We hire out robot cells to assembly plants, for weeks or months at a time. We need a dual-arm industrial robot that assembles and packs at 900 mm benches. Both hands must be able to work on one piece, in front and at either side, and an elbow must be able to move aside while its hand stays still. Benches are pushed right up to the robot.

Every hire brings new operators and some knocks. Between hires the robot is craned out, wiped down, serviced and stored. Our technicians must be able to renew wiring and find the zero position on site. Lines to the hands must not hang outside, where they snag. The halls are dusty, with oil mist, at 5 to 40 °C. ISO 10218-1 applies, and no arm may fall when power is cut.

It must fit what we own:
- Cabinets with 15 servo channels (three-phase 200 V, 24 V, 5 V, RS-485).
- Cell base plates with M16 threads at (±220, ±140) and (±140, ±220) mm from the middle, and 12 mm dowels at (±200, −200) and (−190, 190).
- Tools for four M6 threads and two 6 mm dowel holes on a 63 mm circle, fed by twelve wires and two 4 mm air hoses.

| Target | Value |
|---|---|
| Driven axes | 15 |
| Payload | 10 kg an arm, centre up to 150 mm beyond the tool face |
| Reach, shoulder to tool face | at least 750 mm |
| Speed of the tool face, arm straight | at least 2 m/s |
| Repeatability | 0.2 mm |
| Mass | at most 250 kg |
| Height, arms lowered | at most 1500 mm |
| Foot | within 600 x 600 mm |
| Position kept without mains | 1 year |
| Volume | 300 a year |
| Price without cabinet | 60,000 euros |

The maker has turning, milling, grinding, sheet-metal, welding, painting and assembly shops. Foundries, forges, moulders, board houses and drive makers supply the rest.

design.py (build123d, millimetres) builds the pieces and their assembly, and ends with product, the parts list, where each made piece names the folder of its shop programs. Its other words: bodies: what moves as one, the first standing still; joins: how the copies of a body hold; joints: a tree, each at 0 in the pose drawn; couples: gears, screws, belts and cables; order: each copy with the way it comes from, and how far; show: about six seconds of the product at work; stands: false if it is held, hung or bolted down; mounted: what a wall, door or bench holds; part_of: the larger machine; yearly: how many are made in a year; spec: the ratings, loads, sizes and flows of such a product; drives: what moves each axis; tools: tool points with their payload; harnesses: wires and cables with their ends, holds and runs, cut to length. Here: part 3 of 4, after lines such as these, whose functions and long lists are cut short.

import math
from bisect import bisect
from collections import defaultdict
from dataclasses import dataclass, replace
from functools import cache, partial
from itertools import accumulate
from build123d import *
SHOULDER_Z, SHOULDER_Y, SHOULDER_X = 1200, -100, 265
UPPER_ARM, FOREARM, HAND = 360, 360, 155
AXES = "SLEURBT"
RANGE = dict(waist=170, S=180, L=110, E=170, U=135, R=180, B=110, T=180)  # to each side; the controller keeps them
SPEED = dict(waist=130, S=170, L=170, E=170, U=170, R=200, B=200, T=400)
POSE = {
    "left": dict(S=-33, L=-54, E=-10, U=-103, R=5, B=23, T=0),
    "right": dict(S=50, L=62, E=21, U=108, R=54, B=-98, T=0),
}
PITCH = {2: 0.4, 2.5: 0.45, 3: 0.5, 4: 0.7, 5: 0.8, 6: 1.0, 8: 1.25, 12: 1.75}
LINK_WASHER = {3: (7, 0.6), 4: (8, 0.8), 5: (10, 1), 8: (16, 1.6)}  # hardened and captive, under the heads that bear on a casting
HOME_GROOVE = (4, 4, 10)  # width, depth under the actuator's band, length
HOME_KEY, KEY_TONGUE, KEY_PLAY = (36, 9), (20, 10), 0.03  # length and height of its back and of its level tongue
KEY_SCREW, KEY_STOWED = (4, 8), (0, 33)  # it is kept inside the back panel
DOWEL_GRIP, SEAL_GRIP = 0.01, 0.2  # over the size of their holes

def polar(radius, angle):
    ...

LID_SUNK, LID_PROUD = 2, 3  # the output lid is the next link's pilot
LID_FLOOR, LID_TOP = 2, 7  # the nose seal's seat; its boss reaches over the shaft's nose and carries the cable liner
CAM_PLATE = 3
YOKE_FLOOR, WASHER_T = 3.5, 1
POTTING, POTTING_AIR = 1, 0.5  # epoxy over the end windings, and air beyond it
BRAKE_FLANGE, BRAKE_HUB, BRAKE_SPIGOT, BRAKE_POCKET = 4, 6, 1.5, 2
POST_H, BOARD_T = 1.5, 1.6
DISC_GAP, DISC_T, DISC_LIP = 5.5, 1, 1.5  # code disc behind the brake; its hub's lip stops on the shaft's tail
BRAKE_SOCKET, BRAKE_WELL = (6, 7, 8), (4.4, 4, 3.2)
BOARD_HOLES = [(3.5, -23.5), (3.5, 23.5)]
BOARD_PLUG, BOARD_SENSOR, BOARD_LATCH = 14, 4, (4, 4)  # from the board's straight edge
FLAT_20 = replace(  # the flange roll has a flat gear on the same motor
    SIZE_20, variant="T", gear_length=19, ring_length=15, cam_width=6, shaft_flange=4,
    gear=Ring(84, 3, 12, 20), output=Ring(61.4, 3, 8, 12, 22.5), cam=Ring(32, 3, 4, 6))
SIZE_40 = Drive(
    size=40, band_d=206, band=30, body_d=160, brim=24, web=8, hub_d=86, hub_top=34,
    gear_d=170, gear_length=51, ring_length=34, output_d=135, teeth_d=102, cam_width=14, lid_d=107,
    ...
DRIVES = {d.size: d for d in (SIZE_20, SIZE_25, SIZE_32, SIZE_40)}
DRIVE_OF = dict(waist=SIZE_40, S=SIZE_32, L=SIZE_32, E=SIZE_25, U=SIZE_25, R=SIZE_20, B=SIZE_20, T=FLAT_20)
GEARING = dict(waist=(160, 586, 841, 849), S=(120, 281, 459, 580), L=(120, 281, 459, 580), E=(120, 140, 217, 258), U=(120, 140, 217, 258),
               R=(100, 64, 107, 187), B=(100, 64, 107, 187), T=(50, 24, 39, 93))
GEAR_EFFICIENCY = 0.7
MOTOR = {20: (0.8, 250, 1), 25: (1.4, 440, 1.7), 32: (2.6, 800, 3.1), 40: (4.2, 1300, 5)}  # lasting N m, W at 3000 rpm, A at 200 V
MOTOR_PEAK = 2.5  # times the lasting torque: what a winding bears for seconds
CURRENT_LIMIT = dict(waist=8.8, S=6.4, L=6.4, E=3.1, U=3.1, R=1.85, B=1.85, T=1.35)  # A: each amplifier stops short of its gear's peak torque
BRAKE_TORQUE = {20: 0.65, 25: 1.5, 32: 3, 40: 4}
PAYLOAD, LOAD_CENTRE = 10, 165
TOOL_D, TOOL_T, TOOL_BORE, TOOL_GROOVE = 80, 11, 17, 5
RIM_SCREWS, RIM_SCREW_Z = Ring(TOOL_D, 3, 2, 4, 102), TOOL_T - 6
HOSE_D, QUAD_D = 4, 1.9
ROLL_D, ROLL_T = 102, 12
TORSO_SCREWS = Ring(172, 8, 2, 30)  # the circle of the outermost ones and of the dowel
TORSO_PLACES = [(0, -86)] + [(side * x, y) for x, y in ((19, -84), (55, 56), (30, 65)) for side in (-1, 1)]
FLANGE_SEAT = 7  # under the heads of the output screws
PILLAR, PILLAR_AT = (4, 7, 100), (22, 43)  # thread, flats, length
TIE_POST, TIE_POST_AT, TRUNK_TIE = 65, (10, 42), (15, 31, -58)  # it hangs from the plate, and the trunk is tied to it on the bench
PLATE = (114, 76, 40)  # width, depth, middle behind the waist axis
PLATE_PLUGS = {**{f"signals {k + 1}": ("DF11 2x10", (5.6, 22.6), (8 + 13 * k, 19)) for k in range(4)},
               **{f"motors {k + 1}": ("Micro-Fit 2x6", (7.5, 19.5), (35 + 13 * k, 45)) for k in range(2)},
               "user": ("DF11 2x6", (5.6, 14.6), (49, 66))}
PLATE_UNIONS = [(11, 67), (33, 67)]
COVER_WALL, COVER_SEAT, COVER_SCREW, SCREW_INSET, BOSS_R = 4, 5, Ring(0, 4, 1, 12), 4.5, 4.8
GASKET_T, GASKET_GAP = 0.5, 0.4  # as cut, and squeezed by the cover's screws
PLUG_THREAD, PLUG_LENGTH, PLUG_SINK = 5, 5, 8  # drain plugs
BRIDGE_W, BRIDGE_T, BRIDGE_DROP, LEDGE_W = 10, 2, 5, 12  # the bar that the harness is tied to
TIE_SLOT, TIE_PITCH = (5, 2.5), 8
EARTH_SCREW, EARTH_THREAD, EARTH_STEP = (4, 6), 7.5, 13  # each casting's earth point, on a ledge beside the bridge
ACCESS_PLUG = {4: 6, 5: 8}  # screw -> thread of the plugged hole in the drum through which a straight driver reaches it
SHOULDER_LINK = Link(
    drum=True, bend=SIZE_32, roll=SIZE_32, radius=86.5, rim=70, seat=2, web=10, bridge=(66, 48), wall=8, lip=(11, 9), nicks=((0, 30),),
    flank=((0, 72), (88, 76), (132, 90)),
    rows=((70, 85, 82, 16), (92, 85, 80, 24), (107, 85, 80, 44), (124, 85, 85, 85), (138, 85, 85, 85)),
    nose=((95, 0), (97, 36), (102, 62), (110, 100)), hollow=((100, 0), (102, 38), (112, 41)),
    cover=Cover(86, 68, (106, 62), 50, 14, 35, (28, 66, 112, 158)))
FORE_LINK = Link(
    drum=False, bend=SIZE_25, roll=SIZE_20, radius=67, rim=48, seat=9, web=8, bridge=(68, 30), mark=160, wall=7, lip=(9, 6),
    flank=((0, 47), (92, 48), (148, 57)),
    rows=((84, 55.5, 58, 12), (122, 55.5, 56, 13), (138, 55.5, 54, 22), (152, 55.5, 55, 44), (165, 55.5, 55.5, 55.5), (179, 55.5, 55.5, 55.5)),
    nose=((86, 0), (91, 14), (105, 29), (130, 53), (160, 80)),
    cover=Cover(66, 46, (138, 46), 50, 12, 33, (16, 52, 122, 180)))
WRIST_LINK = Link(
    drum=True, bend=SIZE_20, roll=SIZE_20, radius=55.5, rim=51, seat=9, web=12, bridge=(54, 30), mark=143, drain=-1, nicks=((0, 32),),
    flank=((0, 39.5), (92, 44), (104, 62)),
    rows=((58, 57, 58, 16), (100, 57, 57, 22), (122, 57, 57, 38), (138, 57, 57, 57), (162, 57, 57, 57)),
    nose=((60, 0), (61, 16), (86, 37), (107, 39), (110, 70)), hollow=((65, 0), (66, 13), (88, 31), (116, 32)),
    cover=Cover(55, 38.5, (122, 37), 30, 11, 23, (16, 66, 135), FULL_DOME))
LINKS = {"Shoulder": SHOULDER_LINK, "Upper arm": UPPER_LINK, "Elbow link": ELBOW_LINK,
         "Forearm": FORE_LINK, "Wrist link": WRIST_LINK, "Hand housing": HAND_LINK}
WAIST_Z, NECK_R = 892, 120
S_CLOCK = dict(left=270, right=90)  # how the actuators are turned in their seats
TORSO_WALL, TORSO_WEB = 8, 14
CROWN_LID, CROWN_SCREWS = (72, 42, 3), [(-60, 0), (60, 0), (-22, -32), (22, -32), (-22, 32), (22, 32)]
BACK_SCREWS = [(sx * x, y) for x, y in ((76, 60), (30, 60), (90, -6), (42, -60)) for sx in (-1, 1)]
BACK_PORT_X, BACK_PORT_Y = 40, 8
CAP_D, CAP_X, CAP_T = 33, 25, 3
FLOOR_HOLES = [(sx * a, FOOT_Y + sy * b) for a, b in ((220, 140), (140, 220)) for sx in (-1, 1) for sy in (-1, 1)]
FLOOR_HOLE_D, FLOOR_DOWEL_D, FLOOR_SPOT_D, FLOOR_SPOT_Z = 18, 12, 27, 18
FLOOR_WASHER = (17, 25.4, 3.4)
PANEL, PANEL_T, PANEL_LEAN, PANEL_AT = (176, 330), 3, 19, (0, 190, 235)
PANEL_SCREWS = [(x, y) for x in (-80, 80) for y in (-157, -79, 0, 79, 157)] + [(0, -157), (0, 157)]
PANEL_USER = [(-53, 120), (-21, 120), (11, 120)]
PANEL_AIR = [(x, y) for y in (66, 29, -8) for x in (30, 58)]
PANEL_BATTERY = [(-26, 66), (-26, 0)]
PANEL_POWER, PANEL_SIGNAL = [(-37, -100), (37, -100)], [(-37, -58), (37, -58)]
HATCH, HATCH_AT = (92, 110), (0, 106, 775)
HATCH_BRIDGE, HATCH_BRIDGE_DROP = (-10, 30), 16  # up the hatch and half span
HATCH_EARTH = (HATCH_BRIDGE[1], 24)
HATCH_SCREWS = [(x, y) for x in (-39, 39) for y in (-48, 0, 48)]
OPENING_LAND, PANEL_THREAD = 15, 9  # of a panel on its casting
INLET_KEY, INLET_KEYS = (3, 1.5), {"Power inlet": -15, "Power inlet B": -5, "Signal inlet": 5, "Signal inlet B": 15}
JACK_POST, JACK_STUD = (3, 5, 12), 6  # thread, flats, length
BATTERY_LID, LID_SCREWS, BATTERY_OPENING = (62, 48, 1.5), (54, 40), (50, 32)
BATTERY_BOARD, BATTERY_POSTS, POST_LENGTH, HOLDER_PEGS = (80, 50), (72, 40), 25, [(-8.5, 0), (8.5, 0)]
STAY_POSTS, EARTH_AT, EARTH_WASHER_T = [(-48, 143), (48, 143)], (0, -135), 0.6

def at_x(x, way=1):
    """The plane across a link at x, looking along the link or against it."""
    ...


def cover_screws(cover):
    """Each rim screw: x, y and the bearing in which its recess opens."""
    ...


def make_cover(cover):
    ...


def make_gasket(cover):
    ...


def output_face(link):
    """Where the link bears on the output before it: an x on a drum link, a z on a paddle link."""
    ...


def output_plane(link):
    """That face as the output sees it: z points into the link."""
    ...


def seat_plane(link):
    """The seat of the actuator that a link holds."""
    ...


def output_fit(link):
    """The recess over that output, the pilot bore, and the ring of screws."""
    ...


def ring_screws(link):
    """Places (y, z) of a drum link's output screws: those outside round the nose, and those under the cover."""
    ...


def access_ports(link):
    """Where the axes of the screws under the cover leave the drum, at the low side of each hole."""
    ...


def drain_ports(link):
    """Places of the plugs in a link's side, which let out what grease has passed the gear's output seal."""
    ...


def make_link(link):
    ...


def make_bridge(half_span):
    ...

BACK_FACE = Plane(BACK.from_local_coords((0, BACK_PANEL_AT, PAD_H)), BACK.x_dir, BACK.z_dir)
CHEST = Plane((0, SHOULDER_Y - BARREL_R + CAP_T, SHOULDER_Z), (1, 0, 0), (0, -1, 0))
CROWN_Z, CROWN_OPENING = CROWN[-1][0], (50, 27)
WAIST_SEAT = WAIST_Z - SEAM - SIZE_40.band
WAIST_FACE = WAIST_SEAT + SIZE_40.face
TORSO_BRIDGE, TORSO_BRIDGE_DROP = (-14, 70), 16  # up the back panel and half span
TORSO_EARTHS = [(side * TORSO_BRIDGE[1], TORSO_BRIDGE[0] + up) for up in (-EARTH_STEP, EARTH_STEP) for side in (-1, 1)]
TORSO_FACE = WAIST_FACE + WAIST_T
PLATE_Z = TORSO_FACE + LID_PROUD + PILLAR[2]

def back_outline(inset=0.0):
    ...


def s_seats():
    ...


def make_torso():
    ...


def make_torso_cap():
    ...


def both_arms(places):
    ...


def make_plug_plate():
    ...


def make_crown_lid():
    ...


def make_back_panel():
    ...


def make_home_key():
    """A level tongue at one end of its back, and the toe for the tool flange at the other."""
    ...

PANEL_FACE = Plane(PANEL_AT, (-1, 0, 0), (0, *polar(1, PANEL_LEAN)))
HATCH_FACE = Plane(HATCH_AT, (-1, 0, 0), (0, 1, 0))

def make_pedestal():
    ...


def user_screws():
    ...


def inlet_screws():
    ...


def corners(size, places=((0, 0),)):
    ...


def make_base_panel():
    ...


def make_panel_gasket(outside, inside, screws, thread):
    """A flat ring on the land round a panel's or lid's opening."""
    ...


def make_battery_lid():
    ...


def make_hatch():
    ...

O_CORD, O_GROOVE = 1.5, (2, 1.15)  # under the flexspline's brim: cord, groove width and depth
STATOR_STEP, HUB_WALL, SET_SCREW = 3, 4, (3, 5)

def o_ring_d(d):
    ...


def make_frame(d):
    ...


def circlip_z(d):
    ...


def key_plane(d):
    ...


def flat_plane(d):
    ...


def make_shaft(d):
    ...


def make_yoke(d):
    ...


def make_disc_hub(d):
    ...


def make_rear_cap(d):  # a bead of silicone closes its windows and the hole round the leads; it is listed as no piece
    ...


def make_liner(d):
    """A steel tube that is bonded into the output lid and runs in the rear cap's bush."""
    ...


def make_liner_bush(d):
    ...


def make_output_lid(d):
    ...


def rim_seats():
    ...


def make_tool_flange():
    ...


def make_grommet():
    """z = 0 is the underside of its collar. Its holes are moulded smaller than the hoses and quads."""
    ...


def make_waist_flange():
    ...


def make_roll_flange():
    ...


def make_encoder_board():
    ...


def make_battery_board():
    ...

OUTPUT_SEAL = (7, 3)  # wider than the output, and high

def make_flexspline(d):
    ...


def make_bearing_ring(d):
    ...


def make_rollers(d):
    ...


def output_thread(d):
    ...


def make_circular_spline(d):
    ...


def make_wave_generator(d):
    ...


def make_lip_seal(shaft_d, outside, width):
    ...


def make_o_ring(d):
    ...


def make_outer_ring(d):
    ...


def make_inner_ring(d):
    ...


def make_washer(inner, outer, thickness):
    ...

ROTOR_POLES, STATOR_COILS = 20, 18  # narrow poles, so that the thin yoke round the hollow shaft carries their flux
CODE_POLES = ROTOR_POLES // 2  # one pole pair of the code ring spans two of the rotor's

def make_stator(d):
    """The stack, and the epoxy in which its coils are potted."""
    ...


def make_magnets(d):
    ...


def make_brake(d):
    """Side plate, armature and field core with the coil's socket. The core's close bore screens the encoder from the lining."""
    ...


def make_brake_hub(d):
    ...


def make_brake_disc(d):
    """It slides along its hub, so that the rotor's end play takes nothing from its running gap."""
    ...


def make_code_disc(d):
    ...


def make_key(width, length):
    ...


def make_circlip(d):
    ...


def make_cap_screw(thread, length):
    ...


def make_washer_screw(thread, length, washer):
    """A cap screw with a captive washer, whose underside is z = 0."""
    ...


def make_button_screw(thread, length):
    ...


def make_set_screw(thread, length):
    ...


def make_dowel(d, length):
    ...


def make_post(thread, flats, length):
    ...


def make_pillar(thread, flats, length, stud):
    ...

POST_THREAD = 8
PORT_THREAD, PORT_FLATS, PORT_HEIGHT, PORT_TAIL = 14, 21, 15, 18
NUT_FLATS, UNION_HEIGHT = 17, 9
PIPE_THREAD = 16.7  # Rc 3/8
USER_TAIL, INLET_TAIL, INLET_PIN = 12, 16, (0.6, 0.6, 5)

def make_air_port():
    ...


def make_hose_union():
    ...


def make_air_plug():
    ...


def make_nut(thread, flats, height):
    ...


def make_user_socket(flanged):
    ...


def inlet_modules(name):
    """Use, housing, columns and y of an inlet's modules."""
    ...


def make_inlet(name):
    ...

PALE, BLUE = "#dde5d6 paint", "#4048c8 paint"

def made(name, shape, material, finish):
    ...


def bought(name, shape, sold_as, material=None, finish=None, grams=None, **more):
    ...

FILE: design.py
def threads(d, points, start, end, pitch=None, male=False):
    return [{"male": male, "d": d, "pitch": pitch or PITCH[d], "from": [x, y, start], "to": [x, y, end]} for x, y in points]


def cap_screw(thread, length, finish="blackened steel", kind="Screw"):
    name = f"{kind} M{thread}x{length}"
    bought(name, partial(make_cap_screw, thread, length), f"ISO4762 M{thread}x{length}", finish=finish)
    return name


def washer_screw(kind, thread, length, washer, sold_with):
    name, grams = f"{kind} M{thread}x{length}", round(0.006 * thread ** 2 * (length + 2.5 * thread), 1)
    bought(name, partial(make_washer_screw, thread, length, washer), f"hexagon socket screw and washer assembly M{thread} x {length}, {sold_with}", "steel", "zinc steel",
           grams, threads=threads(thread, [(0, 0)], 0, washer[1] - length, male=True))
    return name


def button_screw(thread, length):
    name = f"Button screw M{thread}x{length}"
    bought(name, partial(make_button_screw, thread, length), f"ISO7380 M{thread}x{length}", finish="zinc steel")
    return name


# grams: flexspline, bearing ring, rollers, circular spline, wave generator, stator, magnets, brake, brake disc, ball bearing, brake hub
GRAMS = {20: (70, 290, 40, 330, 80, 240, 30, 290, 15, 22, 25), 25: (100, 500, 50, 500, 110, 430, 55, 470, 25, 30, 40),
         32: (165, 1020, 110, 1120, 260, 1000, 95, 1080, 70, 34, 50), 40: (250, 1730, 210, 1870, 420, 1390, 150, 1630, 90, 105, 85)}
FLAT_GRAMS = (60, 190, 25, 170, 55)


def list_gear(axis, ring_finish="grey steel"):
    """A gear, with the shaft and the liner that suit its length."""
    d, (ratio, mean, peak, tilting) = DRIVE_OF[axis], GEARING[axis]
    tag, (kind, grams) = d.tag, ("flat", FLAT_GRAMS) if d is FLAT_20 else ("high-torque", GRAMS[d.size])
    unit = (f"strain wave reducer, {kind} hollow hat unit {d.size} on a crossed roller bearing, {ratio} to 1, mean torque up to {mean} N m, "
            f"peak {peak}, tilting moment {tilting}")
    made(f"Hollow shaft {tag}", partial(make_shaft, d), "case-hardening steel 16MnCr5", "ground steel")
    made(f"Cable liner {tag}", partial(make_liner, d), "stainless steel 304", "stainless steel")
    bought(f"Flexspline {tag}", partial(make_flexspline, d), unit, "alloy steel", "bright steel", grams[0])
    bought(f"Output bearing ring {tag}", partial(make_bearing_ring, d), unit, "bearing steel", ring_finish, grams[1])
    bought(f"Crossed rollers {tag}", partial(make_rollers, d), unit, "bearing steel", "ground steel", grams[2])
    bought(f"Output seal {tag}", partial(make_lip_seal, d.output_d, d.output_d + OUTPUT_SEAL[0], OUTPUT_SEAL[1]), unit, "rubber NBR", "black rubber", d.size // 5)
    bought(f"Circular spline {tag}", partial(make_circular_spline, d), unit, "bearing steel", "bright steel", grams[3],
           threads=threads(d.output.thread, d.output.points, d.face, d.face - output_thread(d)))
    bought(f"Wave generator {tag}", partial(make_wave_generator, d), unit, "bearing steel", "ground steel", grams[4])

def list_actuator(d):
    n, grams, (torque, watts, _) = d.size, GRAMS[d.size], MOTOR[d.size]
    made(f"Frame {n}", partial(make_frame, d), "aluminium 6061-T6", PALE)
    made(f"Rotor yoke {n}", partial(make_yoke, d), "steel C45", "blackened steel")
    made(f"Disc hub {n}", partial(make_disc_hub, d), "steel C45", "blackened steel")
    made(f"Rear cap {n}", partial(make_rear_cap, d), "aluminium 6061-T6", "aluminium")
    made(f"Liner bush {n}", partial(make_liner_bush, d), "acetal (POM)", "white plastic")
    made(f"Output lid {n}", partial(make_output_lid, d), "aluminium 6061-T6", "aluminium")
    motor = (f"frameless servo motor {d.stator_d} x {d.stack}, 200 V, {watts} W, {torque} N m at 3000 rpm, {MOTOR_PEAK * torque:g} N m peak, "
             f"3500 rpm at most, {ROTOR_POLES} poles of N42SH, {STATOR_COILS} coils on insulated 0.2 mm laminations, potted in epoxy, with flying leads")
    bought(f"Stator {n}", partial(make_stator, d), motor, "electrical steel and copper", "copper", grams[5])
    bought(f"Rotor magnets {n}", partial(make_magnets, d), motor, "neodymium", "nickel", grams[6])
    brake = f"hollow spring-applied brake {BRAKE_TORQUE[n]} N m, 24 V, {d.stator_d} x {d.brake_length}, with a floating disc and a JST GH socket"
    bought(f"Brake {n}", partial(make_brake, d), brake, "steel", "zinc steel", grams[7],
           threads=threads(2, d.posts, d.brake_back - POST_H, d.brake_back - POST_H + 6))
    bought(f"Brake disc {n}", partial(make_brake_disc, d), brake, "steel", "blackened steel", grams[8])
    bought(f"Brake hub {n}", partial(make_brake_hub, d), f"square drive hub for a brake disc, bore {d.tail_d} with keyway", "steel", "blackened steel", grams[10])
    bearing = f"thin section ball bearing {d.shaft_d} x {d.bearing[0]} x {d.bearing[1]}, shielded, clearance C3"
    bought(f"Bearing outer ring {n}", partial(make_outer_ring, d), bearing, "bearing steel", "ground steel", round(0.6 * grams[9]))
    bought(f"Bearing inner ring {n}", partial(make_inner_ring, d), bearing, "bearing steel", "ground steel", round(0.4 * grams[9]))
    bought(f"Shaft seal {n}", partial(make_lip_seal, d.shaft_d, *d.seal), f"rotary shaft seal {d.shaft_d} x {d.seal[0]} x {d.seal[1]}, FKM",
           "rubber FKM", "black rubber", n // 8)
    bought(f"Brim O-ring {n}", partial(make_o_ring, d), f"O-ring {o_ring_d(d) - O_CORD} x {O_CORD}, NBR 70", "rubber NBR", "black rubber", 1)
    bought(f"Shim ring {n}", partial(make_washer, d.shaft_d + 0.1, d.shaft_d + 3.6, WASHER_T), f"bearing shim ring {d.shaft_d} x {WASHER_T}", "steel", "bright steel", n // 12)
    bought(f"Key {d.key[0]}x{d.key[1]}", partial(make_key, *d.key[:2]), f"parallel key DIN6885 A {d.key[0]} x {d.key[0]} x {d.key[1]}, steel C45", "steel C45", "bright steel",
           round(0.0075 * d.key[0] ** 2 * d.key[1], 1))
    bought(f"Circlip {n}", partial(make_circlip, d), f"shaft circlip DIN 471 {d.tail_d} x {d.circlip[0]}", "spring steel", "blackened steel", n // 6, flexible=True)
    bought(f"Code disc {n}", partial(make_code_disc, d), f"magnetic code ring {d.disc_d} x {DISC_T}, {CODE_POLES} poles on its face",
           "bonded neodymium", "nickel", n // 3)


def list_pieces():
    made("Pedestal", make_pedestal, "cast iron", PALE)
    # The foundry delivers torso and links heat-treated to T6; that is no step of their own
    made("Torso", make_torso, "aluminium A356", PALE)
    for name, link in LINKS.items():
        made(name, partial(make_link, link), "aluminium A356", PALE)
        made(f"{name} cover", partial(make_cover, link.cover), "aluminium A356", BLUE)
        made(f"{name} gasket", partial(make_gasket, link.cover), "rubber NBR", "black rubber")
    for half_span in {link.bridge[1] for link in LINKS.values()} | {TORSO_BRIDGE[1]}:
        made(f"Tie bridge {2 * half_span}", partial(make_bridge, half_span), "stainless steel 304", "stainless steel")
    made("Plug plate", make_plug_plate, "stainless steel 304", "stainless steel")
    made("Tool flange", make_tool_flange, "steel C45", "nickel")
    made("Flange grommet", make_grommet, "rubber NBR", "black rubber")
    made("Home key", make_home_key, "tool steel O1", "blackened steel")
    made("Roll flange", make_roll_flange, "aluminium 7075-T6", "aluminium")
    made("Waist flange", make_waist_flange, "steel C45", "blackened steel")
    made("Torso cap", make_torso_cap, "acetal (POM)", "#dde5d6 plastic")
    made("Crown lid", make_crown_lid, "aluminium 5052-H32", PALE)
    made("Back panel", make_back_panel, "aluminium 5052-H32", PALE)
    made("Base panel", make_base_panel, "mild steel S235", PALE)
    made("Waist hatch", make_hatch, "mild steel S235", PALE)
    made("Battery lid", make_battery_lid, "steel DC01", PALE)
    gaskets = {name: (RectangleRounded(*size, 7), RectangleRounded(size[0] - 2 * OPENING_LAND, size[1] - 2 * OPENING_LAND, 8), screws, 4)
               for name, size, screws in (("Base panel", PANEL, PANEL_SCREWS), ("Waist hatch", HATCH, HATCH_SCREWS))}
    gaskets["Back panel"] = back_outline(), back_outline(OPENING_LAND), BACK_SCREWS, 4
    gaskets["Crown lid"] = Ellipse(*CROWN_LID[:2]), Ellipse(*CROWN_OPENING), CROWN_SCREWS, 4
    gaskets["Battery lid"] = RectangleRounded(*BATTERY_LID[:2], 3), RectangleRounded(*BATTERY_OPENING, 5), corners(LID_SCREWS), 3
    for name, flat in gaskets.items():
        made(f"{name} gasket", partial(make_panel_gasket, *flat), "rubber NBR", "black rubber")
    made("Encoder board", make_encoder_board, "FR4", "green")
    made("Battery board", make_battery_board, "FR4", "green")
    for d in DRIVES.values():
        list_actuator(d)
    for axis in ("waist", "S", "E", "R"):
        list_gear(axis)
    list_gear("T", ring_finish=PALE)
    bought("Set screw", partial(make_set_screw, *SET_SCREW), "ISO4026 M{}x{}".format(*SET_SCREW))
    bought("Drain plug", partial(make_set_screw, PLUG_THREAD, PLUG_LENGTH), f"ISO4026 M{PLUG_THREAD}x{PLUG_LENGTH}", finish="blackened steel")
    for size in ACCESS_PLUG.values():
        bought(f"Access plug M{size}", partial(make_set_screw, size, size), f"ISO4026 M{size}x{size}", finish=PALE)
    # The floor bolts go into the tapped base plate of the cell; their shanks are drawn down to its face
    shank = FLOOR_SPOT_Z + FLOOR_WASHER[2]
    bought("Floor bolt", partial(make_cap_screw, 16, shank), "socket head anchor bolt M16, class 12.9", "steel", PALE, 78,
           threads=threads(16, [(0, 0)], 0, -shank, 2, male=True), hosted=True)
    bought("Floor washer", partial(make_washer, *FLOOR_WASHER), "wedge-locking washer pair for M16, 17 x 25.4 x 3.4", "steel", PALE, 7)
    bought("Earth stud", partial(make_button_screw, 5, 12), "ISO7380 M5x12", finish="zinc steel")
    bought("Earth washer", partial(make_washer, 5.3, 10, EARTH_WASHER_T), "serrated lock washer DIN 6798 A 5.3", "spring steel", "zinc steel", 0.3)
    bought("Earth nut", partial(make_nut, 5, 8, 4.7), "ISO4032 M5", finish="zinc steel")
    for name, thread, flats, length, grams in (("Standoff", 3, 5.5, POST_LENGTH, 5), ("Tie post", *PILLAR[:2], TIE_POST, 22)):
        bought(name, partial(make_post, thread, flats, length), f"hexagon standoff M{thread} x {length}, female, brass", "brass", "nickel", grams,
               threads=threads(thread, [(0, 0)], 0, -POST_THREAD) + threads(thread, [(0, 0)], -length, POST_THREAD - length))
    for name, (thread, flats, length), stud, grams in (("Pillar", PILLAR, POST_THREAD, 35), ("Jack post", JACK_POST, JACK_STUD, 2)):
        bought(name, partial(make_pillar, thread, flats, length, stud), f"hexagon standoff M{thread} x {length}, male and female, steel", "steel", "zinc steel", grams,
               threads=threads(thread, [(0, 0)], 0, -stud, male=True) + threads(thread, [(0, 0)], length, length - stud - 2))
    stem = threads(PORT_THREAD, [(0, 0)], 0, -11, 1, male=True)
    bought("Air port", make_air_port, "bulkhead fitting Rc3/8 to 4 mm push-in, 10 bar", "brass", "nickel", 32,
           threads=stem + threads(PIPE_THREAD, [(0, 0)], PORT_HEIGHT, 3, 1.337))
    bought("Hose union", make_hose_union, "bulkhead union, 4 mm push-in at both ends, 10 bar", "brass", "nickel", 22, threads=stem)
    bought("Air plug", make_air_plug, "taper screw plug DIN906 R3/8, steel, hexagon socket 8", "steel", "zinc steel", 13,
           threads=threads(PIPE_THREAD, [(0, 0)], 0, -10, 1.337, male=True))
    bought("Panel nut", partial(make_nut, PORT_THREAD, NUT_FLATS, -4), "panel nut M14x1", "brass", "nickel", 3, threads=threads(PORT_THREAD, [(0, 0)], 0, -4, 1))
    bought("User inlet", partial(make_user_socket, True), "circular connector LF10WBRB-12P on a square flange, 12 pins, 2 A", "zinc", "nickel", 22)
    bought("User socket", partial(make_user_socket, False), "circular connector LF10WBRB-12S, 12 pins, 2 A", "zinc", "nickel", 18, threads=stem)
    for key, name in zip("ABCD", INLET_KEYS):
        contacts = "24 and 16 contacts at 3 mm, 600 V 5 A" if name.startswith("Power") else "2 x 24 contacts at 2 mm, 2 A, screened"
        bought(name, partial(make_inlet, name), f"modular rectangular panel connector for jackscrews, key {key}, {contacts}", "zinc", "grey steel", 70)


# ---------------------------------------------------------------- Where each copy goes, and in what order
PLACES, BODIES = defaultdict(list), defaultdict(list)
JOINS, JOINTS, COUPLES, MOTORS, TOOLS = [], [], [], [], []
ORDER, CLOSING = [], []  # the steps before and after the harness is laid
ACTUATORS, BRIDGES, EARTHS, FITTINGS = {}, {}, {}, defaultdict(list)
OVER = Rot(180, 0, 0)


def point(place, *local):
    return [round(v, 3) for v in (place * Pos(*local)).position]


def way(place, *local):
    return [round(v, 6) for v in (place * Pos(*local)).position - place.position]


def copy(piece, place, body):
    PLACES[piece].append(place)
    name = f"{piece}-{len(PLACES[piece])}"
    BODIES[body].append(name)
    return name


def step(steps, names, place, travel):
    """These copies come in along the place's z; a negative travel brings them from below."""
    move = {"from": way(place, 0, 0, math.copysign(1, travel)), "travel": abs(travel)} if steps or steps is CLOSING else {}
    steps.append({"put": list(names), **move})
    return names


def fit(steps, piece, place, body, travel=0):
    return step(steps, [copy(piece, place, body)], place, travel)[0]


def fit_all(steps, piece, place, points, z, body, travel):
    return step(steps, [copy(piece, place * Pos(x, y, z), body) for x, y in points], place, travel)


def screw_ring(steps, ring, place, z, body, points=None, past=15, **look):
    return fit_all(steps, cap_screw(ring.thread, ring.length, **look), place, points or ring.points, z, body, ring.length + past)


def link_screws(ring, place, z, body, points, *moves):
    """Screws that come to their holes by several moves, given from the hole outward."""
    piece = washer_screw("Link screw", ring.thread, ring.length, LINK_WASHER[ring.thread], "class 12.9, captive hardened washer")
    ORDER.append({"put": [copy(piece, place * Pos(x, y, z), body) for x, y in points], "path": [way(place, *move) for move in moves]})


def fit_dowel(steps, ring, place, into, body):
    size = f"{ring.thread}x{2 * ring.dowel_half}"
    bought(f"Dowel {size}", partial(make_dowel, ring.thread + DOWEL_GRIP, 2 * ring.dowel_half), f"ISO2338 {size}")
    dowel = fit(steps, f"Dowel {size}", place * Pos(*ring.dowel(), -ring.dowel_half), body, 40)
    JOINS.append([dowel, into, "press"])


def group(steps, name, inner, place, travel):
    steps.append({"group": name, "steps": inner})
    step(steps, [f"@{name}"], place, travel)


def fit_actuator(name, axis, seat, turned_seat, casting, host, output):
    """Builds one hollow actuator on the bench and screws it into its link. turned_seat is the seat as the output stands."""
    d, rotor, steps = DRIVE_OF[axis], f"{name} rotor", []
    n, tag, long = d.size, d.tag, d.face - d.back + 15
    at = lambda z: seat * Pos(0, 0, z)
    fit_dowel(ORDER, d.mount, seat, casting, host)
    frame = fit(steps, f"Frame {n}", seat, host)
    seal = fit(steps, f"Shaft seal {n}", at(d.seal_seat), host, 45)
    stator = fit(steps, f"Stator {n}", seat, host, -60)
    # The front bearing is warmed and dropped onto the shaft, and both drop into the warmed frame; the rear one is pressed by both its rings at once
    spindle = []
    shaft = fit(spindle, f"Hollow shaft {tag}", seat, rotor)
    bearings = [[copy(f"Bearing outer ring {n}", at(z), host), copy(f"Bearing inner ring {n}", at(z), rotor)] for z in (d.hub_top - d.bearing[1], d.hub_back)]
    step(spindle, bearings[0], seat, -long)
    group(steps, f"{name} shaft", spindle, seat, long)
    step(steps, bearings[1], seat, -70)
    for outer, inner in bearings:
        JOINS.extend([[outer, frame, "press"], [inner, shaft, "press"]])
    fit(steps, f"Shim ring {n}", at(d.hub_back - WASHER_T), rotor, -60)
    key = copy(f"Key {d.key[0]}x{d.key[1]}", seat * key_plane(d).location, rotor)
    steps.append({"put": [key], "path": [way(seat, d.key[0] + 1, 0, 0), way(seat, 0, 0, -60)]})
    cup = []
    yoke = fit(cup, f"Rotor yoke {n}", seat, rotor)
    magnets = fit(cup, f"Rotor magnets {n}", seat, rotor, 25)
    group(steps, f"{name} rotor", cup, seat, -70)
    fit(steps, f"Brake hub {n}", seat, rotor, -40)
    fit(steps, f"Circlip {n}", at(circlip_z(d)), rotor, -35)
    brake, _ = step(steps, [copy(f"Brake {n}", seat, host), copy(f"Brake disc {n}", seat, rotor)], seat, -45)
    fit_all(steps, button_screw(d.brake_screws.thread, d.brake_screws.length), seat * OVER, d.brake_screws.points, -d.cap_seat - BRAKE_POCKET, host, 25)
    board_place = seat * Pos(0, d.board_y, d.brake_back - POST_H) * Rot(Z=90) * OVER
    board = fit(steps, "Encoder board", board_place, host, 20)
    fit_all(steps, cap_screw(2, 6), board_place, BOARD_HOLES, BOARD_T, host, 15)
    wheel = []
    hub = fit(wheel, f"Disc hub {n}", seat, rotor)
    disc = fit(wheel, f"Code disc {n}", seat, rotor, 20)
    group(steps, f"{name} code wheel", wheel, seat, -20)
    fit(steps, "Set screw", seat * flat_plane(d).offset(SET_SCREW[1]).location, rotor, 25)
    rear = []
    cap = fit(rear, f"Rear cap {n}", seat, host)
    bush = fit(rear, f"Liner bush {n}", seat, host, 20)
    group(steps, f"{name} rear cap", rear, seat, -25)
    closed = screw_ring(steps, d.cap, seat * OVER, -d.shelf, host)[0]
    fit(steps, f"Brim O-ring {n}", seat, host, d.gear_length + 10)
    # The gear comes in three parts: flexspline, circular spline in its bearing, and wave generator. The output's dowel is pressed in
    # first, with the circular spline's back on a ring anvil, so that no force passes the rollers
    fit(steps, f"Flexspline {tag}", seat, host, d.gear_length + 10)  # packed with grease, which is listed as no piece
    pinned, spline = [], copy(f"Circular spline {tag}", turned_seat, output)
    races = [copy(f"{piece} {tag}", seat, host) for piece in ("Output bearing ring", "Crossed rollers")]
    step(pinned, [spline, *races, copy(f"Output seal {tag}", at(d.brim + d.ring_length) * OVER, host)], seat, 0)
    fit_dowel(pinned, d.output, turned_seat * Pos(0, 0, d.face), spline, output)
    group(steps, f"{name} output bearing", pinned, seat, d.gear_length + 10)
    screw_ring(steps, d.gear, seat, d.brim + d.ring_length, host, finish="zinc steel", kind="Gear screw")
    wave = fit(steps, f"Wave generator {tag}", seat, rotor, d.gear_length + 10)
    screw_ring(steps, d.cam, seat, d.cam_back + CAM_PLATE, rotor)
    front = []
    lid = fit(front, f"Output lid {n}", turned_seat * Pos(0, 0, d.face - DRIVES[n].face), output)
    nose_seal = fit(front, f"Shaft seal {n}", turned_seat * Pos(0, 0, d.face + LID_FLOOR) * OVER, output, -12)
    liner = fit(front, f"Cable liner {tag}", turned_seat, output, -15)
    group(steps, f"{name} lid", front, seat, long)
    group(ORDER, f"{name} actuator", steps, seat, 50 - d.back)
    ready = screw_ring(ORDER, d.mount, seat, d.mount_seat, host, past=d.face + LID_TOP - d.mount_seat + 5, finish="zinc steel", kind="Frame screw")[0]
    JOINS.extend([[seal, frame, "press"], [stator, frame, "glue"], [magnets, yoke, "glue"], [disc, hub, "glue"],
                  [nose_seal, lid, "press"], [lid, spline, "glue"], [liner, lid, "glue"], [bush, cap, "press"]])
    (ratio, mean, *_), (torque, _, amps) = GEARING[axis], MOTOR[n]
    lasting = torque * (ratio + 1) * GEAR_EFFICIENCY
    rated, peak = min(mean, math.floor(lasting)), math.floor(lasting * CURRENT_LIMIT[axis] / amps)
    COUPLES.append({"follows": rotor, "drive": name, "ratio": ratio + 1, "between": [wave, spline], "unit": True})  # the flexspline is held
    MOTORS.append({"joint": name, "by": [stator, magnets], "rated": rated, "peak": peak, "speed": SPEED[axis], "brake": True})
    ACTUATORS[name] = dict(drive=d, seat=seat, stator=stator, brake=brake, board=board, liner=liner, closed=closed, ready=ready)


def hinge(name, axis, on, moves, place, direction, angle=0):
    line = {"type": "hinge", "on": on, "at": point(place, 0, 0, 0), "axis": direction}
    JOINTS.append({"name": name, "moves": moves, "range": [-RANGE[axis] - angle, RANGE[axis] - angle], **line})
    JOINTS.append({"name": f"{name} rotor", "moves": f"{name} rotor", **line})


def fit_bridge(steps, name, place, half_span, body):
    BRIDGES[name] = fit(steps, f"Tie bridge {2 * half_span}", place, body, 25), place
    fit_all(steps, button_screw(3, 8), place, [(-half_span, 0), (half_span, 0)], BRIDGE_T, body, 15)


def fit_earth(name, place, body):
    EARTHS[name] = fit(ORDER, washer_screw("Earth screw", *EARTH_SCREW, (8, 0.5), "captive toothed washer"), place, body, 25), place


def arm_frames(side):
    """The frame of each of an arm's seven links: x along the arm, z along the bending axes."""
    frame = Plane((0, SHOULDER_Y, SHOULDER_Z), (1 if side == "left" else -1, 0, 0), (0, -1, 0)).location
    frames = []
    for axis, reach in zip(AXES, (SHOULDER_X, 0, UPPER_ARM, 0, FOREARM, 0, HAND)):
        frame = frame * Pos(reach, 0, 0) * (Rot(Z=POSE[side][axis]) if axis in "LUB" else Rot(X=POSE[side][axis]))
        frames.append(frame)
    return frames


def link_places(side):
    """Drum links point back along the arm; shoulder, forearm and wrist link have their covers behind."""
    behind = (SHOULDER_LINK, FORE_LINK, WRIST_LINK)
    return {name: frame * Rot(X=180 * (link in behind)) * Rot(Z=180 * link.drum) for (name, link), frame in zip(LINKS.items(), arm_frames(side))}


def fit_arm(side):
    seat, casting, host = s_seats()[side == "right"].location * Rot(Z=S_CLOCK[side]), "Torso-1", "torso"
    frames = arm_frames(side)
    for axis, frame, (name, link), place in zip(AXES, frames, LINKS.items(), link_places(side).values()):
        joint, body, d = f"{side} {axis}", f"{side} {name.lower()}", DRIVE_OF[axis]
        bears, screws = place * output_plane(link).location, output_fit(link)[2]
        flange = ROLL_T * (link is WRIST_LINK)
        hinge(joint, axis, host, body, seat, way(frame, *((1, 0, 0) if link.drum else (0, 0, 1))), POSE[side][axis])
        fit_actuator(joint, axis, seat, bears * Pos(0, 0, -d.face - flange), casting, host, body)
        if flange:
            plate = fit(ORDER, "Roll flange", bears * Pos(0, 0, -flange), body, 20)
            screw_ring(ORDER, d.output, bears, FLANGE_SEAT - flange, body)
            fit_dowel(ORDER, screws, bears, plate, body)
        if link.drum:
            casting, = step(ORDER, [copy(name, place, body)], bears, 50)
            outside, inside = ([(z, y) for y, z in places] for places in ring_screws(link))
            link_screws(screws, bears, link.web, body, outside, (0, 0, output_face(link) - link.web - link.nose[0][0] + screws.length + 5), (-80, 0, 0))
            link_screws(screws, bears, link.web, body, inside, (0, 0, 36), (80, 0, 0))
            step(ORDER, [copy(f"Access plug M{ACCESS_PLUG[screws.thread]}", place * port.location, body) for port in access_ports(link)], bears, 20)
            for port in drain_ports(link):
                fit(ORDER, "Drain plug", place * port.location, body, 20)
        else:
            plugged = []
            casting = fit(plugged, name, place, body)
            for port in drain_ports(link):
                fit(plugged, "Drain plug", place * port.offset(-1).location, body, 20)
            group(ORDER, body, plugged, bears, 150)
            link_screws(screws, bears, link.web, body, screws.points, (0, 0, 90))
        fit_bridge(ORDER, body, place * Pos(link.bridge[0], 0, link.ledge) * Rot(Z=90), link.bridge[1], body)
        fit_earth(body, place * Pos(*link.earth, link.ledge), body)
        rim = place * Pos(0, 0, link.rim)
        fit(CLOSING, f"{name} gasket", rim, body, 30)
        fit(CLOSING, f"{name} cover", rim * Pos(0, 0, GASKET_GAP), body, 30)
        screw_ring(CLOSING, COVER_SCREW, rim, GASKET_GAP + COVER_SEAT, body, [s[:2] for s in cover_screws(link.cover)], link.cover.height, kind="Cover screw")
        seat = place * seat_plane(link).location * Rot(Z=link.clock)
        host = body
    joint, body, bears = f"{side} T", f"{side} tool flange", frames[-1] * at_x(-TOOL_T).location
    hinge(joint, "T", host, body, seat, way(frames[-1], 1, 0, 0), POSE[side]["T"])
    fit_actuator(joint, "T", seat, bears * Pos(0, 0, -FLAT_20.face), casting, host, body)
    collar = bears * Pos(0, 0, LID_TOP)
    grommet, flange = fit(ORDER, "Flange grommet", collar, body, 20), fit(ORDER, "Tool flange", bears, body, 20)
    FITTINGS["Flange grommet"].append((grommet, collar))
    JOINS.append([grommet, ACTUATORS[joint]["liner"], "press"])
    screw_ring(ORDER, FLAT_20.output, bears, FLANGE_SEAT, body)
    for rim in rim_seats():
        fit(ORDER, button_screw(RIM_SCREWS.thread, RIM_SCREWS.length), bears * rim.location, body, 15)
    TOOLS.append({"on": flange, "at": point(bears, 0, 0, TOOL_T + LOAD_CENTRE), "payload_kg": PAYLOAD})


def fit_ports(steps, piece, outside, points, body):
    """Fittings that pass a panel and take a nut behind it."""
    FITTINGS[piece] += fit_all(steps, piece, outside, points, 0, body, 30)
    fit_all(steps, "Panel nut", outside, points, -PANEL_T, body, -25)
    if piece == "Air port":
        fit_all(steps, "Air plug", outside, points, PORT_HEIGHT + 1, body, 15)


def fit_base_panel():
    fit(ORDER, "Base panel gasket", PANEL_FACE.location, "base", 30)
    steps, inside = [], PANEL_FACE.offset(GASKET_GAP).location
    outside = inside * Pos(0, 0, PANEL_T)
    fit(steps, "Base panel", inside, "base")
    fit_ports(steps, "Air port", outside, PANEL_AIR, "base")
    FITTINGS["User inlet"] = fit_all(steps, "User inlet", outside, PANEL_USER, 0, "base", 30)
    fit_all(steps, cap_screw(3, 5), outside, user_screws(), 2, "base", 25)
    for piece, at in zip(INLET_KEYS, PANEL_POWER + PANEL_SIGNAL):
        FITTINGS["inlet"].append((fit(steps, piece, outside * Pos(at), "base", 30), at))
    fit_all(steps, "Jack post", outside, inlet_screws(), 2, "base", 25)
    FITTINGS["earth"] = [fit(steps, "Earth stud", inside * Pos(*EARTH_AT) * OVER, "base", 20)]
    fit(steps, "Earth washer", outside * Pos(*EARTH_AT), "base", 20)
    fit(steps, "Earth nut", outside * Pos(*EARTH_AT, EARTH_WASHER_T), "base", 20)  # takes the site's earth
    posts = corners(BATTERY_POSTS, PANEL_BATTERY) + STAY_POSTS
    fit_all(steps, "Standoff", inside, posts, 0, "base", -30)
    fit_all(steps, button_screw(3, 8), outside, posts, 0, "base", 25)
    for x, y in PANEL_BATTERY:
        place = inside * Pos(x, y, -POST_LENGTH - BOARD_T)
        FITTINGS["Battery board"].append(fit(steps, "Battery board", place, "base", -25))
        fit_all(steps, button_screw(3, 8), place * OVER, corners(BATTERY_POSTS), 0, "base", 15)
    fit_bridge(steps, "base", inside * Pos(0, STAY_POSTS[0][1], -POST_LENGTH) * OVER, STAY_POSTS[1][0], "base")
    group(ORDER, "base panel", steps, inside, 80)
    fit_all(ORDER, cap_screw(4, 10), outside, PANEL_SCREWS, 0, "base", 25)
    fit_all(CLOSING, "Battery lid gasket", outside, PANEL_BATTERY, 0, "base", 25)
    fit_all(CLOSING, "Battery lid", outside, PANEL_BATTERY, GASKET_GAP, "base", 25)
    fit_all(CLOSING, cap_screw(3, 5), outside, corners(LID_SCREWS, PANEL_BATTERY), GASKET_GAP + BATTERY_LID[2], "base", 25)


def fit_back_panel():
    fit(CLOSING, "Back panel gasket", BACK_FACE.location, "torso", 30)
    steps, inside = [], BACK_FACE.offset(GASKET_GAP).location
    outside = inside * Pos(0, 0, PANEL_T)
    fit(steps, "Back panel", inside, "torso")
    fit_ports(steps, "Air port", outside, [(side * BACK_PORT_X, BACK_PORT_Y) for side in (-1, 1)], "torso")
    fit_ports(steps, "User socket", outside, [(0, BACK_PORT_Y)], "torso")
    fit_all(steps, "Home key", inside, [KEY_STOWED], KEY_PLAY - HOME_GROOVE[0], "torso", -25)
    fit_all(steps, button_screw(*KEY_SCREW), outside, [KEY_STOWED], 0, "torso", 20)
    group(CLOSING, "back panel", steps, inside, 45)
    fit_all(CLOSING, button_screw(4, 10), outside, BACK_SCREWS, 0, "torso", 20)


def fit_plug_plate():
    """Both trunks are plugged into it, tied and tested on the bench. Their lower ends are fed down the waist's bore, and it follows them."""
    steps, top, pillars = [], Pos(0, 0, PLATE_Z + BRIDGE_T), both_arms([PILLAR_AT])
    fit_all(ORDER, "Pillar", Location(), pillars, TORSO_FACE + LID_PROUD, "torso", CROWN_Z - WAIST_Z)
    fit(steps, "Plug plate", Pos(0, 0, PLATE_Z), "torso")
    FITTINGS["Hose union"] = fit_all(steps, "Hose union", top, both_arms(PLATE_UNIONS), 0, "torso", 30)
    fit_all(steps, "Panel nut", top, both_arms(PLATE_UNIONS), -BRIDGE_T, "torso", -25)
    FITTINGS["Tie post"] = fit_all(steps, "Tie post", top, both_arms([TIE_POST_AT]), -BRIDGE_T, "torso", -25)
    FITTINGS["bench"] = fit_all(steps, button_screw(PILLAR[0], 8), top, both_arms([TIE_POST_AT]), 0, "torso", 20)
    ORDER.extend([{"group": "plug plate", "steps": steps}, {"put": ["@plug plate"], "path": [[0, 0, 8], [0, -10, 0], [0, 0, 102], [0, 160, 0]]}])
    fit_all(ORDER, button_screw(PILLAR[0], 10), top, pillars, 0, "torso", 150)


def fit_robot():
    floor = Location()
    fit(ORDER, "Pedestal", floor, "base")
    fit_all(ORDER, "Floor washer", floor, FLOOR_HOLES, FLOOR_SPOT_Z, "base", 20)
    fit_all(ORDER, "Floor bolt", floor, FLOOR_HOLES, FLOOR_SPOT_Z + FLOOR_WASHER[2], "base", 45)
    fit_bridge(ORDER, "hatch", HATCH_FACE.location * Pos(0, HATCH_BRIDGE[0], -HATCH_BRIDGE_DROP), HATCH_BRIDGE[1], "base")
    fit_earth("pedestal", HATCH_FACE.location * Pos(*HATCH_EARTH, -HATCH_BRIDGE_DROP), "base")
    seat = Pos(0, 0, WAIST_SEAT)
    hinge("waist", "waist", "base", "torso", seat, [0, 0, 1])
    fit_actuator("waist", "waist", seat, seat, "Pedestal-1", "base", "torso")
    face = Pos(0, 0, WAIST_FACE)
    flange = fit(ORDER, "Waist flange", face, "torso", 25)
    screw_ring(ORDER, SIZE_40.output, face, FLANGE_SEAT, "torso")
    fit_dowel(ORDER, TORSO_SCREWS, Pos(0, 0, TORSO_FACE), flange, "torso")
    fit(ORDER, "Torso", floor, "torso", 85)
    link_screws(TORSO_SCREWS, floor, TORSO_FACE + TORSO_WEB, "torso", TORSO_PLACES, (0, 0, CROWN_Z - WAIST_Z))
    fit_plug_plate()
    ledges = BACK_FACE.offset(-TORSO_BRIDGE_DROP).location
    fit_bridge(ORDER, "torso", ledges * Pos(0, TORSO_BRIDGE[0]), TORSO_BRIDGE[1], "torso")
    for name, at in zip(("left trunk", "right trunk", "left arm", "right arm"), TORSO_EARTHS):
        fit_earth(name, ledges * Pos(*at), "torso")
    for cap in fit_all(ORDER, "Torso cap", CHEST.location, [(-CAP_X, 0), (CAP_X, 0)], 0, "torso", 20):
        JOINS.append([cap, "Torso-1", "snap"])
    for side in POSE:
        fit_arm(side)
    fit_base_panel()
    fit_back_panel()
    crown = Pos(0, SHOULDER_Y, CROWN_Z)
    fit(CLOSING, "Crown lid gasket", crown, "torso", 20)
    fit(CLOSING, "Crown lid", crown * Pos(0, 0, GASKET_GAP), "torso", 20)
    fit_all(CLOSING, button_screw(4, 10), crown, CROWN_SCREWS, GASKET_GAP + CROWN_LID[2], "torso", 20)
    fit(CLOSING, "Waist hatch gasket", HATCH_FACE.location, "base", 25)
    fit(CLOSING, "Waist hatch", HATCH_FACE.offset(GASKET_GAP).location, "base", 25)
    fit_all(CLOSING, cap_screw(4, 10), HATCH_FACE.location, HATCH_SCREWS, GASKET_GAP + PANEL_T, "base", 25)


list_pieces()
fit_robot()

# ---------------------------------------------------------------- Wiring
# Amplifiers with their current limits, fuses, brake outputs and the two-channel stop circuit are in the controller's cabinet;
# its cables end at the base panel.
#   200 V three-phase from one amplifier an axis -> power inlets -> 600 V plugs that carry nothing else -> the stators' leads:
#     waist 5 A, S and L 3.1 A, E and U 1.7 A, R, B and T 1 A, and up to CURRENT_LIMIT while an axis speeds up, stops or is blocked
#   Earth from the site -> the panel's stud -> the pedestal and the torso, and from there from link to link: 0.07 ohm to the hand
#   24 V, 0.5 A from one brake output an axis, which the stop circuit cuts with the amplifiers -> power inlets -> each brake's own socket
#   5 V, 0.1 A and RS-485 from each amplifier's encoder port -> signal inlets -> two screened pairs -> encoder boards, pins 1 to 6
#   3 V from the two battery boards -> encoder boards, pins 7 and 8; each board measures it, and reports a low cell with its position
#   For the user: twelve wires and two hoses each to the left flange, the right flange and the back panel
# Two trunks hang from the plug plate in the torso and are plugged into the base panel; the left one also serves the waist, the right one
# the back panel. The arms' harnesses are plugged onto the plate. Each circuit is a thin twisted pair, triple or quad of fine-stranded wires. From tie
# to tie across a joint these lie loose and greased, without a common jacket or braid, so that each bends and twists by itself.
PHASES, BRAKE_PINS = (("U", "red"), ("V", "white"), ("W", "black")), (("brake+", "yellow"), ("brake-", "blue"))
ENCODER_PINS = (("+5V", "red", 0.1), ("GND", "black", 0.1), ("SCREEN", "grey", 0), ("DATA+", "blue", 0.03), ("DATA-", "white", 0.03), ("SCREEN", "grey", 0),
                ("BAT", "orange", 1e-5), ("GND", "brown", 1e-5))
WIRE_D, LAY = {0.08: 0.78, 0.14: 0.87, 0.2: 1, 0.5: 1.35, 0.75: 1.6}, {2: 2, 3: 2.15, 4: 2.4}  # mm2 -> across; wires twisted together -> times that
MOTOR_MM2, BRAKE_MM2, SIGNAL_MM2 = {20: 0.14, 25: 0.2, 32: 0.5, 40: 0.75}, 0.14, 0.08
TRUNK_EARTH, ARM_EARTH = "AWG16 PTFE flex green-yellow", "AWG18 PTFE flex green-yellow"
SCREENED_PAIR = {"kind": "2x0.08 twisted screened PTFE torsion robot cable", "d": 1.4}  # thin walls; the screen is served, not braided
BRAKE_AMPS, USER_WIRES, USER_AMPS = 0.5, 12, 0.5
USER_PINS, PIGTAIL = (4, 3, 2.4), 30  # columns, rows, pitch; the leads that a user socket gets on the bench
TRUNK_D, ARM_D, WAIST_BUNDLE_D = 17, 14.8, 7
MOTOR_PLUG, WAIST_PLUG, SIGNAL_PLUG = ("Micro-Fit 2x2", 7, 70), ("Mini-Fit 2x2", 10, 86), ("DF11 2x5", 5.2, 78)  # housing, height, loop from the tie


@dataclass(frozen=True)
class Route:
    """The harness in one link, as points: to the tie on its bridge, and on to the next actuator's bore.
    On both sides of E and R it winds a quarter turn round the axis, for the length that the hoses' twist needs."""
    across: float
    to_tie: tuple
    onward: tuple
    length: float  # from the tie before
    tails: tuple  # from the bridge to the stator and to the encoder
    earth: float


ROUTES = {
    "Shoulder": Route(13.8, ((106, 0, 5), (94, 0, 26), (89, 0, 58)), ((38, 0, 81), (10, 0, 77)), 415, (155, 175), 47),
    "Upper arm": Route(12.8, ((10, 0, 78), (40, 0, 79)), ((97, 9, 62), (105, 30, 42), (105, 27, 14), (110, 9, 2)), 305, (135, 118), 48),
    "Elbow link": Route(12, ((128, 2, 0), (113, 12, 3), (108, 26, 22), (112, 25, 42), (98, 9, 56)), ((32, 0, 68), (9, 0, 68)), 380, (175, 162), 35),
    "Forearm": Route(11.2, ((8, 0, 59), (32, 0, 62)), ((88, 7, 50), (100, 30, 38), (100, 38, 14), (104, 22, 1), (122, 3, 0)), 286, (150, 132), 29),
    "Wrist link": Route(10.4, ((112, 3, 0), (94, 20, 3), (86, 26, 28), (74, 9, 48)), ((26, 0, 60), (8, 0, 59)), 400, (150, 172), 35),
    "Hand housing": Route(4.8, ((3, 0, 55), (18, 0, 58)), ((56, 0, 40), (64, 0, 22), (69, 0, 8)), 212, (130, 108), 29),
}
TOOL_LENGTH, TOOL_FAN = 338, 20  # behind the grommet the user's lines fan out to its holes
PANEL_LENGTHS = {
    "left": {"battery 1": 60, "user 1": 88, "air 1": 95, "air 2": 115, "stud": 220},
    "right": {"battery 2": 100, "user 2": 88, "user 3": 80, "air 3": 90, "air 4": 100, "air 5": 120, "air 6": 130, "stud": 220},
}
INLET_LENGTHS = {"motors": 210, "brakes": 202, "encoders 1": 175, "encoders 2": 167}
TRUNK_LENGTHS, HATCH_LENGTH = (95, 708), 434
WAIST_TAILS, S_TAILS = (195, 158), {"left": (290, 220), "right": (240, 220)}
PLATE_LENGTHS = {"signals 1": (66, 80), "signals 2": (62, 85), "signals 3": (66, 90), "signals 4": (72, 95),  # below and above the plate
                 "motors 1": (62, 75), "motors 2": (68, 85), "user": (82, 90), "hose 1": (58, 60), "hose 2": (64, 67)}
EARTH_LENGTHS, BACK_LENGTHS = dict(pedestal=52, trunk=155, arm=68), (180, 216, 208)
BRAKE_FURTHER = {20: 32, 25: 40, 32: 50, 40: 60}  # than the encoder
HARNESSES = []


def new_harness(name, after):
    HARNESSES.append({"name": name, "after": after, "ends": {}, "holds": {}, "runs": [], "wires": [], "cables": []})
    return HARNESSES[-1]


def wire_end(on, by, place, x, y, z, **more):
    """An end whose wires leave along the place's -z."""
    return {**({"on": on} if on else {}), "by": by, "at": point(place, x, y, z), "out": way(place, 0, 0, -1), "row": way(place, 0, 1, 0), **more}


def pin_grid(place, x, y, z, columns, rows, pitch):
    return {str(1 + k): point(place, x + pitch * (k % columns - (columns - 1) / 2), y + pitch * (k // columns - (rows - 1) / 2), z)
            for k in range(columns * rows)}


def tie(harness, name, aside, height, sense=1, **more):
    bridge, place = BRIDGES[name]
    harness["holds"][name] = {"tie": bridge, "at": point(place, aside, 0, height), "along": way(place, 0, sense, 0), **more}


def plug_pair(name, first, second, on, by, place, **more):
    """Two housings that meet at a place; the first harness leaves along its -z."""
    for harness, other, facing in ((first, second, place), (second, first, place * Rot(Y=180))):
        harness["ends"][name] = wire_end(on, by, facing, 0, 0, 0, mates=f"{other['name']}.{name}", keyed="a label", **more)


def earth_ring(harness, name, hold, length, out, *points, **more):
    screw, place = EARTHS[name]
    harness["ends"][f"{name} earth"] = {"on": screw, "by": "ring M4", "at": point(place, 0, 0, 0), "out": way(place, *out), "row": way(place, 0, 0, 1), **more}
    harness["runs"].append([hold, length, *points, f"{name} earth"])
    return f"{name} earth.1"


def twisted(harness, start, end, mm2, wires):
    """Wires, given as net, colour and current, that are twisted together; start and end are an end with its first pin."""
    cores = [[net, str(start[1] + k), str(end[1] + k), colour, amps] for k, (net, colour, amps) in enumerate(wires)]
    harness["cables"].append({"kind": f"{len(wires)}x{mm2} twisted PTFE 600 V robot cable", "d": round(LAY[len(wires)] * WIRE_D[mm2], 1),
                              "from": start[0], "to": end[0], "cores": cores})


def wire_signals(harness, name, starts, ends):
    brake, ((start, first), (end, last)), battery = zip(starts, ends)
    twisted(harness, *brake, BRAKE_MM2, [(f"{name} {net}", colour, BRAKE_AMPS) for net, colour in BRAKE_PINS])
    twisted(harness, *battery, SIGNAL_MM2, ENCODER_PINS[6:])
    cores = [[net, str(first + k), str(last + k), colour, amps] for k, (net, colour, amps) in enumerate(ENCODER_PINS[:6])]
    harness["cables"] += [{**SCREENED_PAIR, "from": start, "to": end, "cores": pair} for pair in (cores[:3], cores[3:])]


def wire_axis(harness, name, starts, ends):
    """Starts and ends are the first pins for motor, brake, encoder and battery."""
    size = ACTUATORS[name]["drive"].size
    twisted(harness, starts[0], ends[0], MOTOR_MM2[size], [(f"{name} {net}", colour, MOTOR[size][2]) for net, colour in PHASES])
    wire_signals(harness, name, starts[1:], ends[1:])


def signal_pins(plug, first=1):
    return (plug, first + 8), (plug, first), (plug, first + 6)


def panel_pins(inlet, slot):
    return ("motors", 1 + 3 * slot), ("brakes", 1 + 2 * slot), (f"encoders {1 + slot // 4}", 1 + 6 * (slot % 4)), (f"battery {inlet}", 1 + 2 * slot)


def plate_pins(slot):
    return (f"motors {1 + slot // 4}", 1 + 3 * (slot % 4)), *signal_pins(f"signals {1 + slot // 2}", 1 + 10 * (slot % 2))


def actuator_pins(name):
    return (f"{name} motor", 1), *signal_pins(f"{name} signals")


def quads(end):
    return [(end, first) for first in range(1, USER_WIRES, 4)]


def wire_user(harness, name, starts, ends, hoses=()):
    for k, (start, end) in enumerate(zip(starts, ends)):
        twisted(harness, start, end, SIGNAL_MM2, [(f"{name} {4 * k + pin}", "grey", USER_AMPS) for pin in (1, 2, 3, 4)])
    harness["cables"] += [{"kind": "soft PU hose 4x2.5", "d": HOSE_D, "from": a, "to": b} for a, b in hoses]


def pigtail(trunk, name, net, socket, place, body="base"):
    """A user socket is soldered to short leads on the bench, and the trunk is plugged onto them."""
    leads = new_harness(f"{name} leads", socket)
    leads["ends"]["socket"] = wire_end(socket, "solder", place, 0, 0, -USER_TAIL, pins=pin_grid(place, 0, 0, -USER_TAIL, *USER_PINS))
    plug_pair(name, trunk, leads, None, PLATE_PLUGS["user"][0], place * Pos(0, 0, -USER_TAIL - PIGTAIL), body=body)
    leads["ends"][name]["fitted_in_place"] = True  # once the socket is in its panel
    leads["runs"].append({"via": ["socket", PIGTAIL - 6, name], "cover": "shrink"})
    wire_user(leads, net, quads("socket"), quads(name))


def plug_actuator(harness, name, hold, toward, lengths, plug=MOTOR_PLUG):
    """An actuator gets its two tails on the bench. They come to the bridge, where their plug pairs are tied on beside the bundle
    with a loop at each end; the actuator lies toward the bridge's +y or -y."""
    unit, (bridge, bar) = ACTUATORS[name], BRIDGES[hold]
    d, seat, motor, signals = unit["drive"], unit["seat"], f"{name} motor", f"{name} signals"
    leads, tail = new_harness(f"{name} motor leads", unit["stator"]), new_harness(f"{name} signal tail", unit["closed"])
    outlet = seat * Pos(d.lead_x, 0, d.shelf - 3)
    motor_side, loops = math.copysign(1, (bar.inverse() * outlet).position.X), {}
    for end, other, (by, across, loop), side in ((motor, leads, plug, motor_side), (signals, tail, SIGNAL_PLUG, -motor_side)):
        pair = bar * Pos(side * 2 * TIE_PITCH, toward * BRIDGE_W / 2 * (end == motor), BRIDGE_T + across / 2)
        plug_pair(end, harness, other, bridge, by, pair * Rot(X=90 * toward) * Rot(Z=90), after=harness["holds"][hold].get("after", harness["after"]))
        harness["ends"][end]["fitted_in_place"], other["ends"][end]["fitted_in_place"] = name != "waist", other is leads
        rise = (pair.inverse() * Pos(*harness["holds"][hold]["at"])).position.Z
        harness["runs"].append([hold, loop, point(pair, -side * 4, toward * 0.45 * loop, rise / 2), end])
        loops[end] = [point(pair, side * 11, 0, 3), point(pair, side * 6, -toward * 18, 1), end]
    leads["ends"]["stator"] = wire_end(unit["stator"], "lead", seat, d.lead_x, 0, d.stack_back - d.winding - POTTING)
    leads["runs"].append({"via": ["stator", lengths[0], point(outlet, 0, 0, 0), *loops[motor]], "cover": "sleeve"})
    leads["wires"] = [[f"{name} {net}", f"stator.{pin}", f"{motor}.{pin}", f"{MOTOR_MM2[d.size]} mm2 PTFE flex 600 V {colour}", MOTOR[d.size][2]]
                      for pin, (net, colour) in enumerate(PHASES, 1)]
    tail["ends"]["brake"] = wire_end(unit["brake"], "JST GH 2", seat, *d.brake_plug, d.brake_back - BRAKE_SOCKET[2], keyed="a label")
    tail["ends"]["encoder"] = {"board": unit["board"], "ref": "J1", "keyed": "a label"}
    onward = [point(seat, 6, d.board_y + BOARD_PLUG, d.back - 9), *loops[signals]]
    tail["runs"] += [{"via": ["encoder", lengths[1], *onward], "cover": "ties"},
                     ["brake", lengths[1] + BRAKE_FURTHER[d.size], point(seat, *polar(-d.lead_x, 45), d.back - 2), *onward]]
    wire_signals(tail, name, (("brake", 1), ("encoder", 1), ("encoder", 7)), signal_pins(signals))


def through(name, aside=0):
    d, seat = ACTUATORS[name]["drive"], ACTUATORS[name]["seat"]
    return [point(seat, aside, 0, d.back + 4), point(seat, aside, 0, d.face)]


def panel_ends(panel, sign, inlet):
    ends = {"stud": {"on": FITTINGS["earth"][0], "by": "ring M5", "at": point(panel, *EARTH_AT, -PANEL_T), "out": way(panel, *polar(1, 90 + sign * 30), 0),
                     "row": way(panel, 0, 0, -1)}}
    for on, (x, y) in FITTINGS["inlet"][inlet - 1::2]:
        for use, housing, columns, aside in inlet_modules(on):
            ends[use] = wire_end(on, f"{housing} 2x{columns}", panel, x, y + aside, -INLET_TAIL, row=way(panel, 1, 0, 0), keyed="a label")
    for k, (on, (x, y)) in enumerate(zip(FITTINGS["Air port"], PANEL_AIR), 1):
        ends[f"air {k}"] = wire_end(on, "fitting", panel, x, y, -PORT_TAIL)
    ends[f"battery {inlet}"] = {"board": FITTINGS["Battery board"][inlet - 1], "ref": "J1", "keyed": "a label"}
    return ends


PANEL_OUTSIDE = PANEL_FACE.location * Pos(0, 0, GASKET_GAP + PANEL_T)
TRUNKS_IN = EARTHS["right arm"][0]  # the step at which the trunks are earthed and the waist is plugged on


def wire_trunk(side, sign, inlet):
    """From the base panel up the pedestal and through the waist, to a post under the plug plate."""
    panel, aside, lengths = PANEL_OUTSIDE, sign * TIE_PITCH, INLET_LENGTHS | PANEL_LENGTHS[side]
    trunk = new_harness(f"{side} trunk", FITTINGS["bench"][0])
    trunk["ends"] = {name: end for name, end in panel_ends(panel, sign, inlet).items() if name in lengths}
    pigtail(trunk, f"user {inlet}", f"{side} tool", FITTINGS["User inlet"][inlet - 1], panel * Pos(PANEL_USER[inlet - 1]))
    trunk["holds"]["fan"] = {"at": point(panel, -2 * aside, 70, -85), "along": way(panel, 0, 0.7, 0.7)}
    tie(trunk, "base", -aside, BRIDGE_T + TRUNK_D / 2)
    x, y, drop = TRUNK_TIE
    trunk["holds"]["post"] = {"tie": FITTINGS["Tie post"][inlet - 1], "at": [sign * x, y, PLATE_Z + drop], "along": [0, 0, 1]}
    trunk["runs"] = [{"via": [end, length, "fan"], **({"cover": "braid"} if end in INLET_LENGTHS else {})} for end, length in lengths.items()]
    trunk["runs"] += [["fan", TRUNK_LENGTHS[0], "base"], ["base", TRUNK_LENGTHS[1], [aside, 5, 660], *through("waist", aside), "post"]]
    for slot, axis in enumerate(AXES):
        wire_axis(trunk, f"{side} {axis}", panel_pins(inlet, slot), plate_pins(slot))
    wire_user(trunk, f"{side} tool", quads(f"user {inlet}"), quads("user"), [(f"air {2 * inlet - 2 + k}", f"hose {k}") for k in (1, 2)])
    ring = earth_ring(trunk, f"{side} trunk", "post", EARTH_LENGTHS["trunk"], (sign, 0, 0), [sign * (PLATE[0] / 2 + 6), PILLAR_AT[1], PLATE_Z], after=TRUNKS_IN)
    trunk["wires"].append(["PE", "stud.1", ring, TRUNK_EARTH])
    return trunk
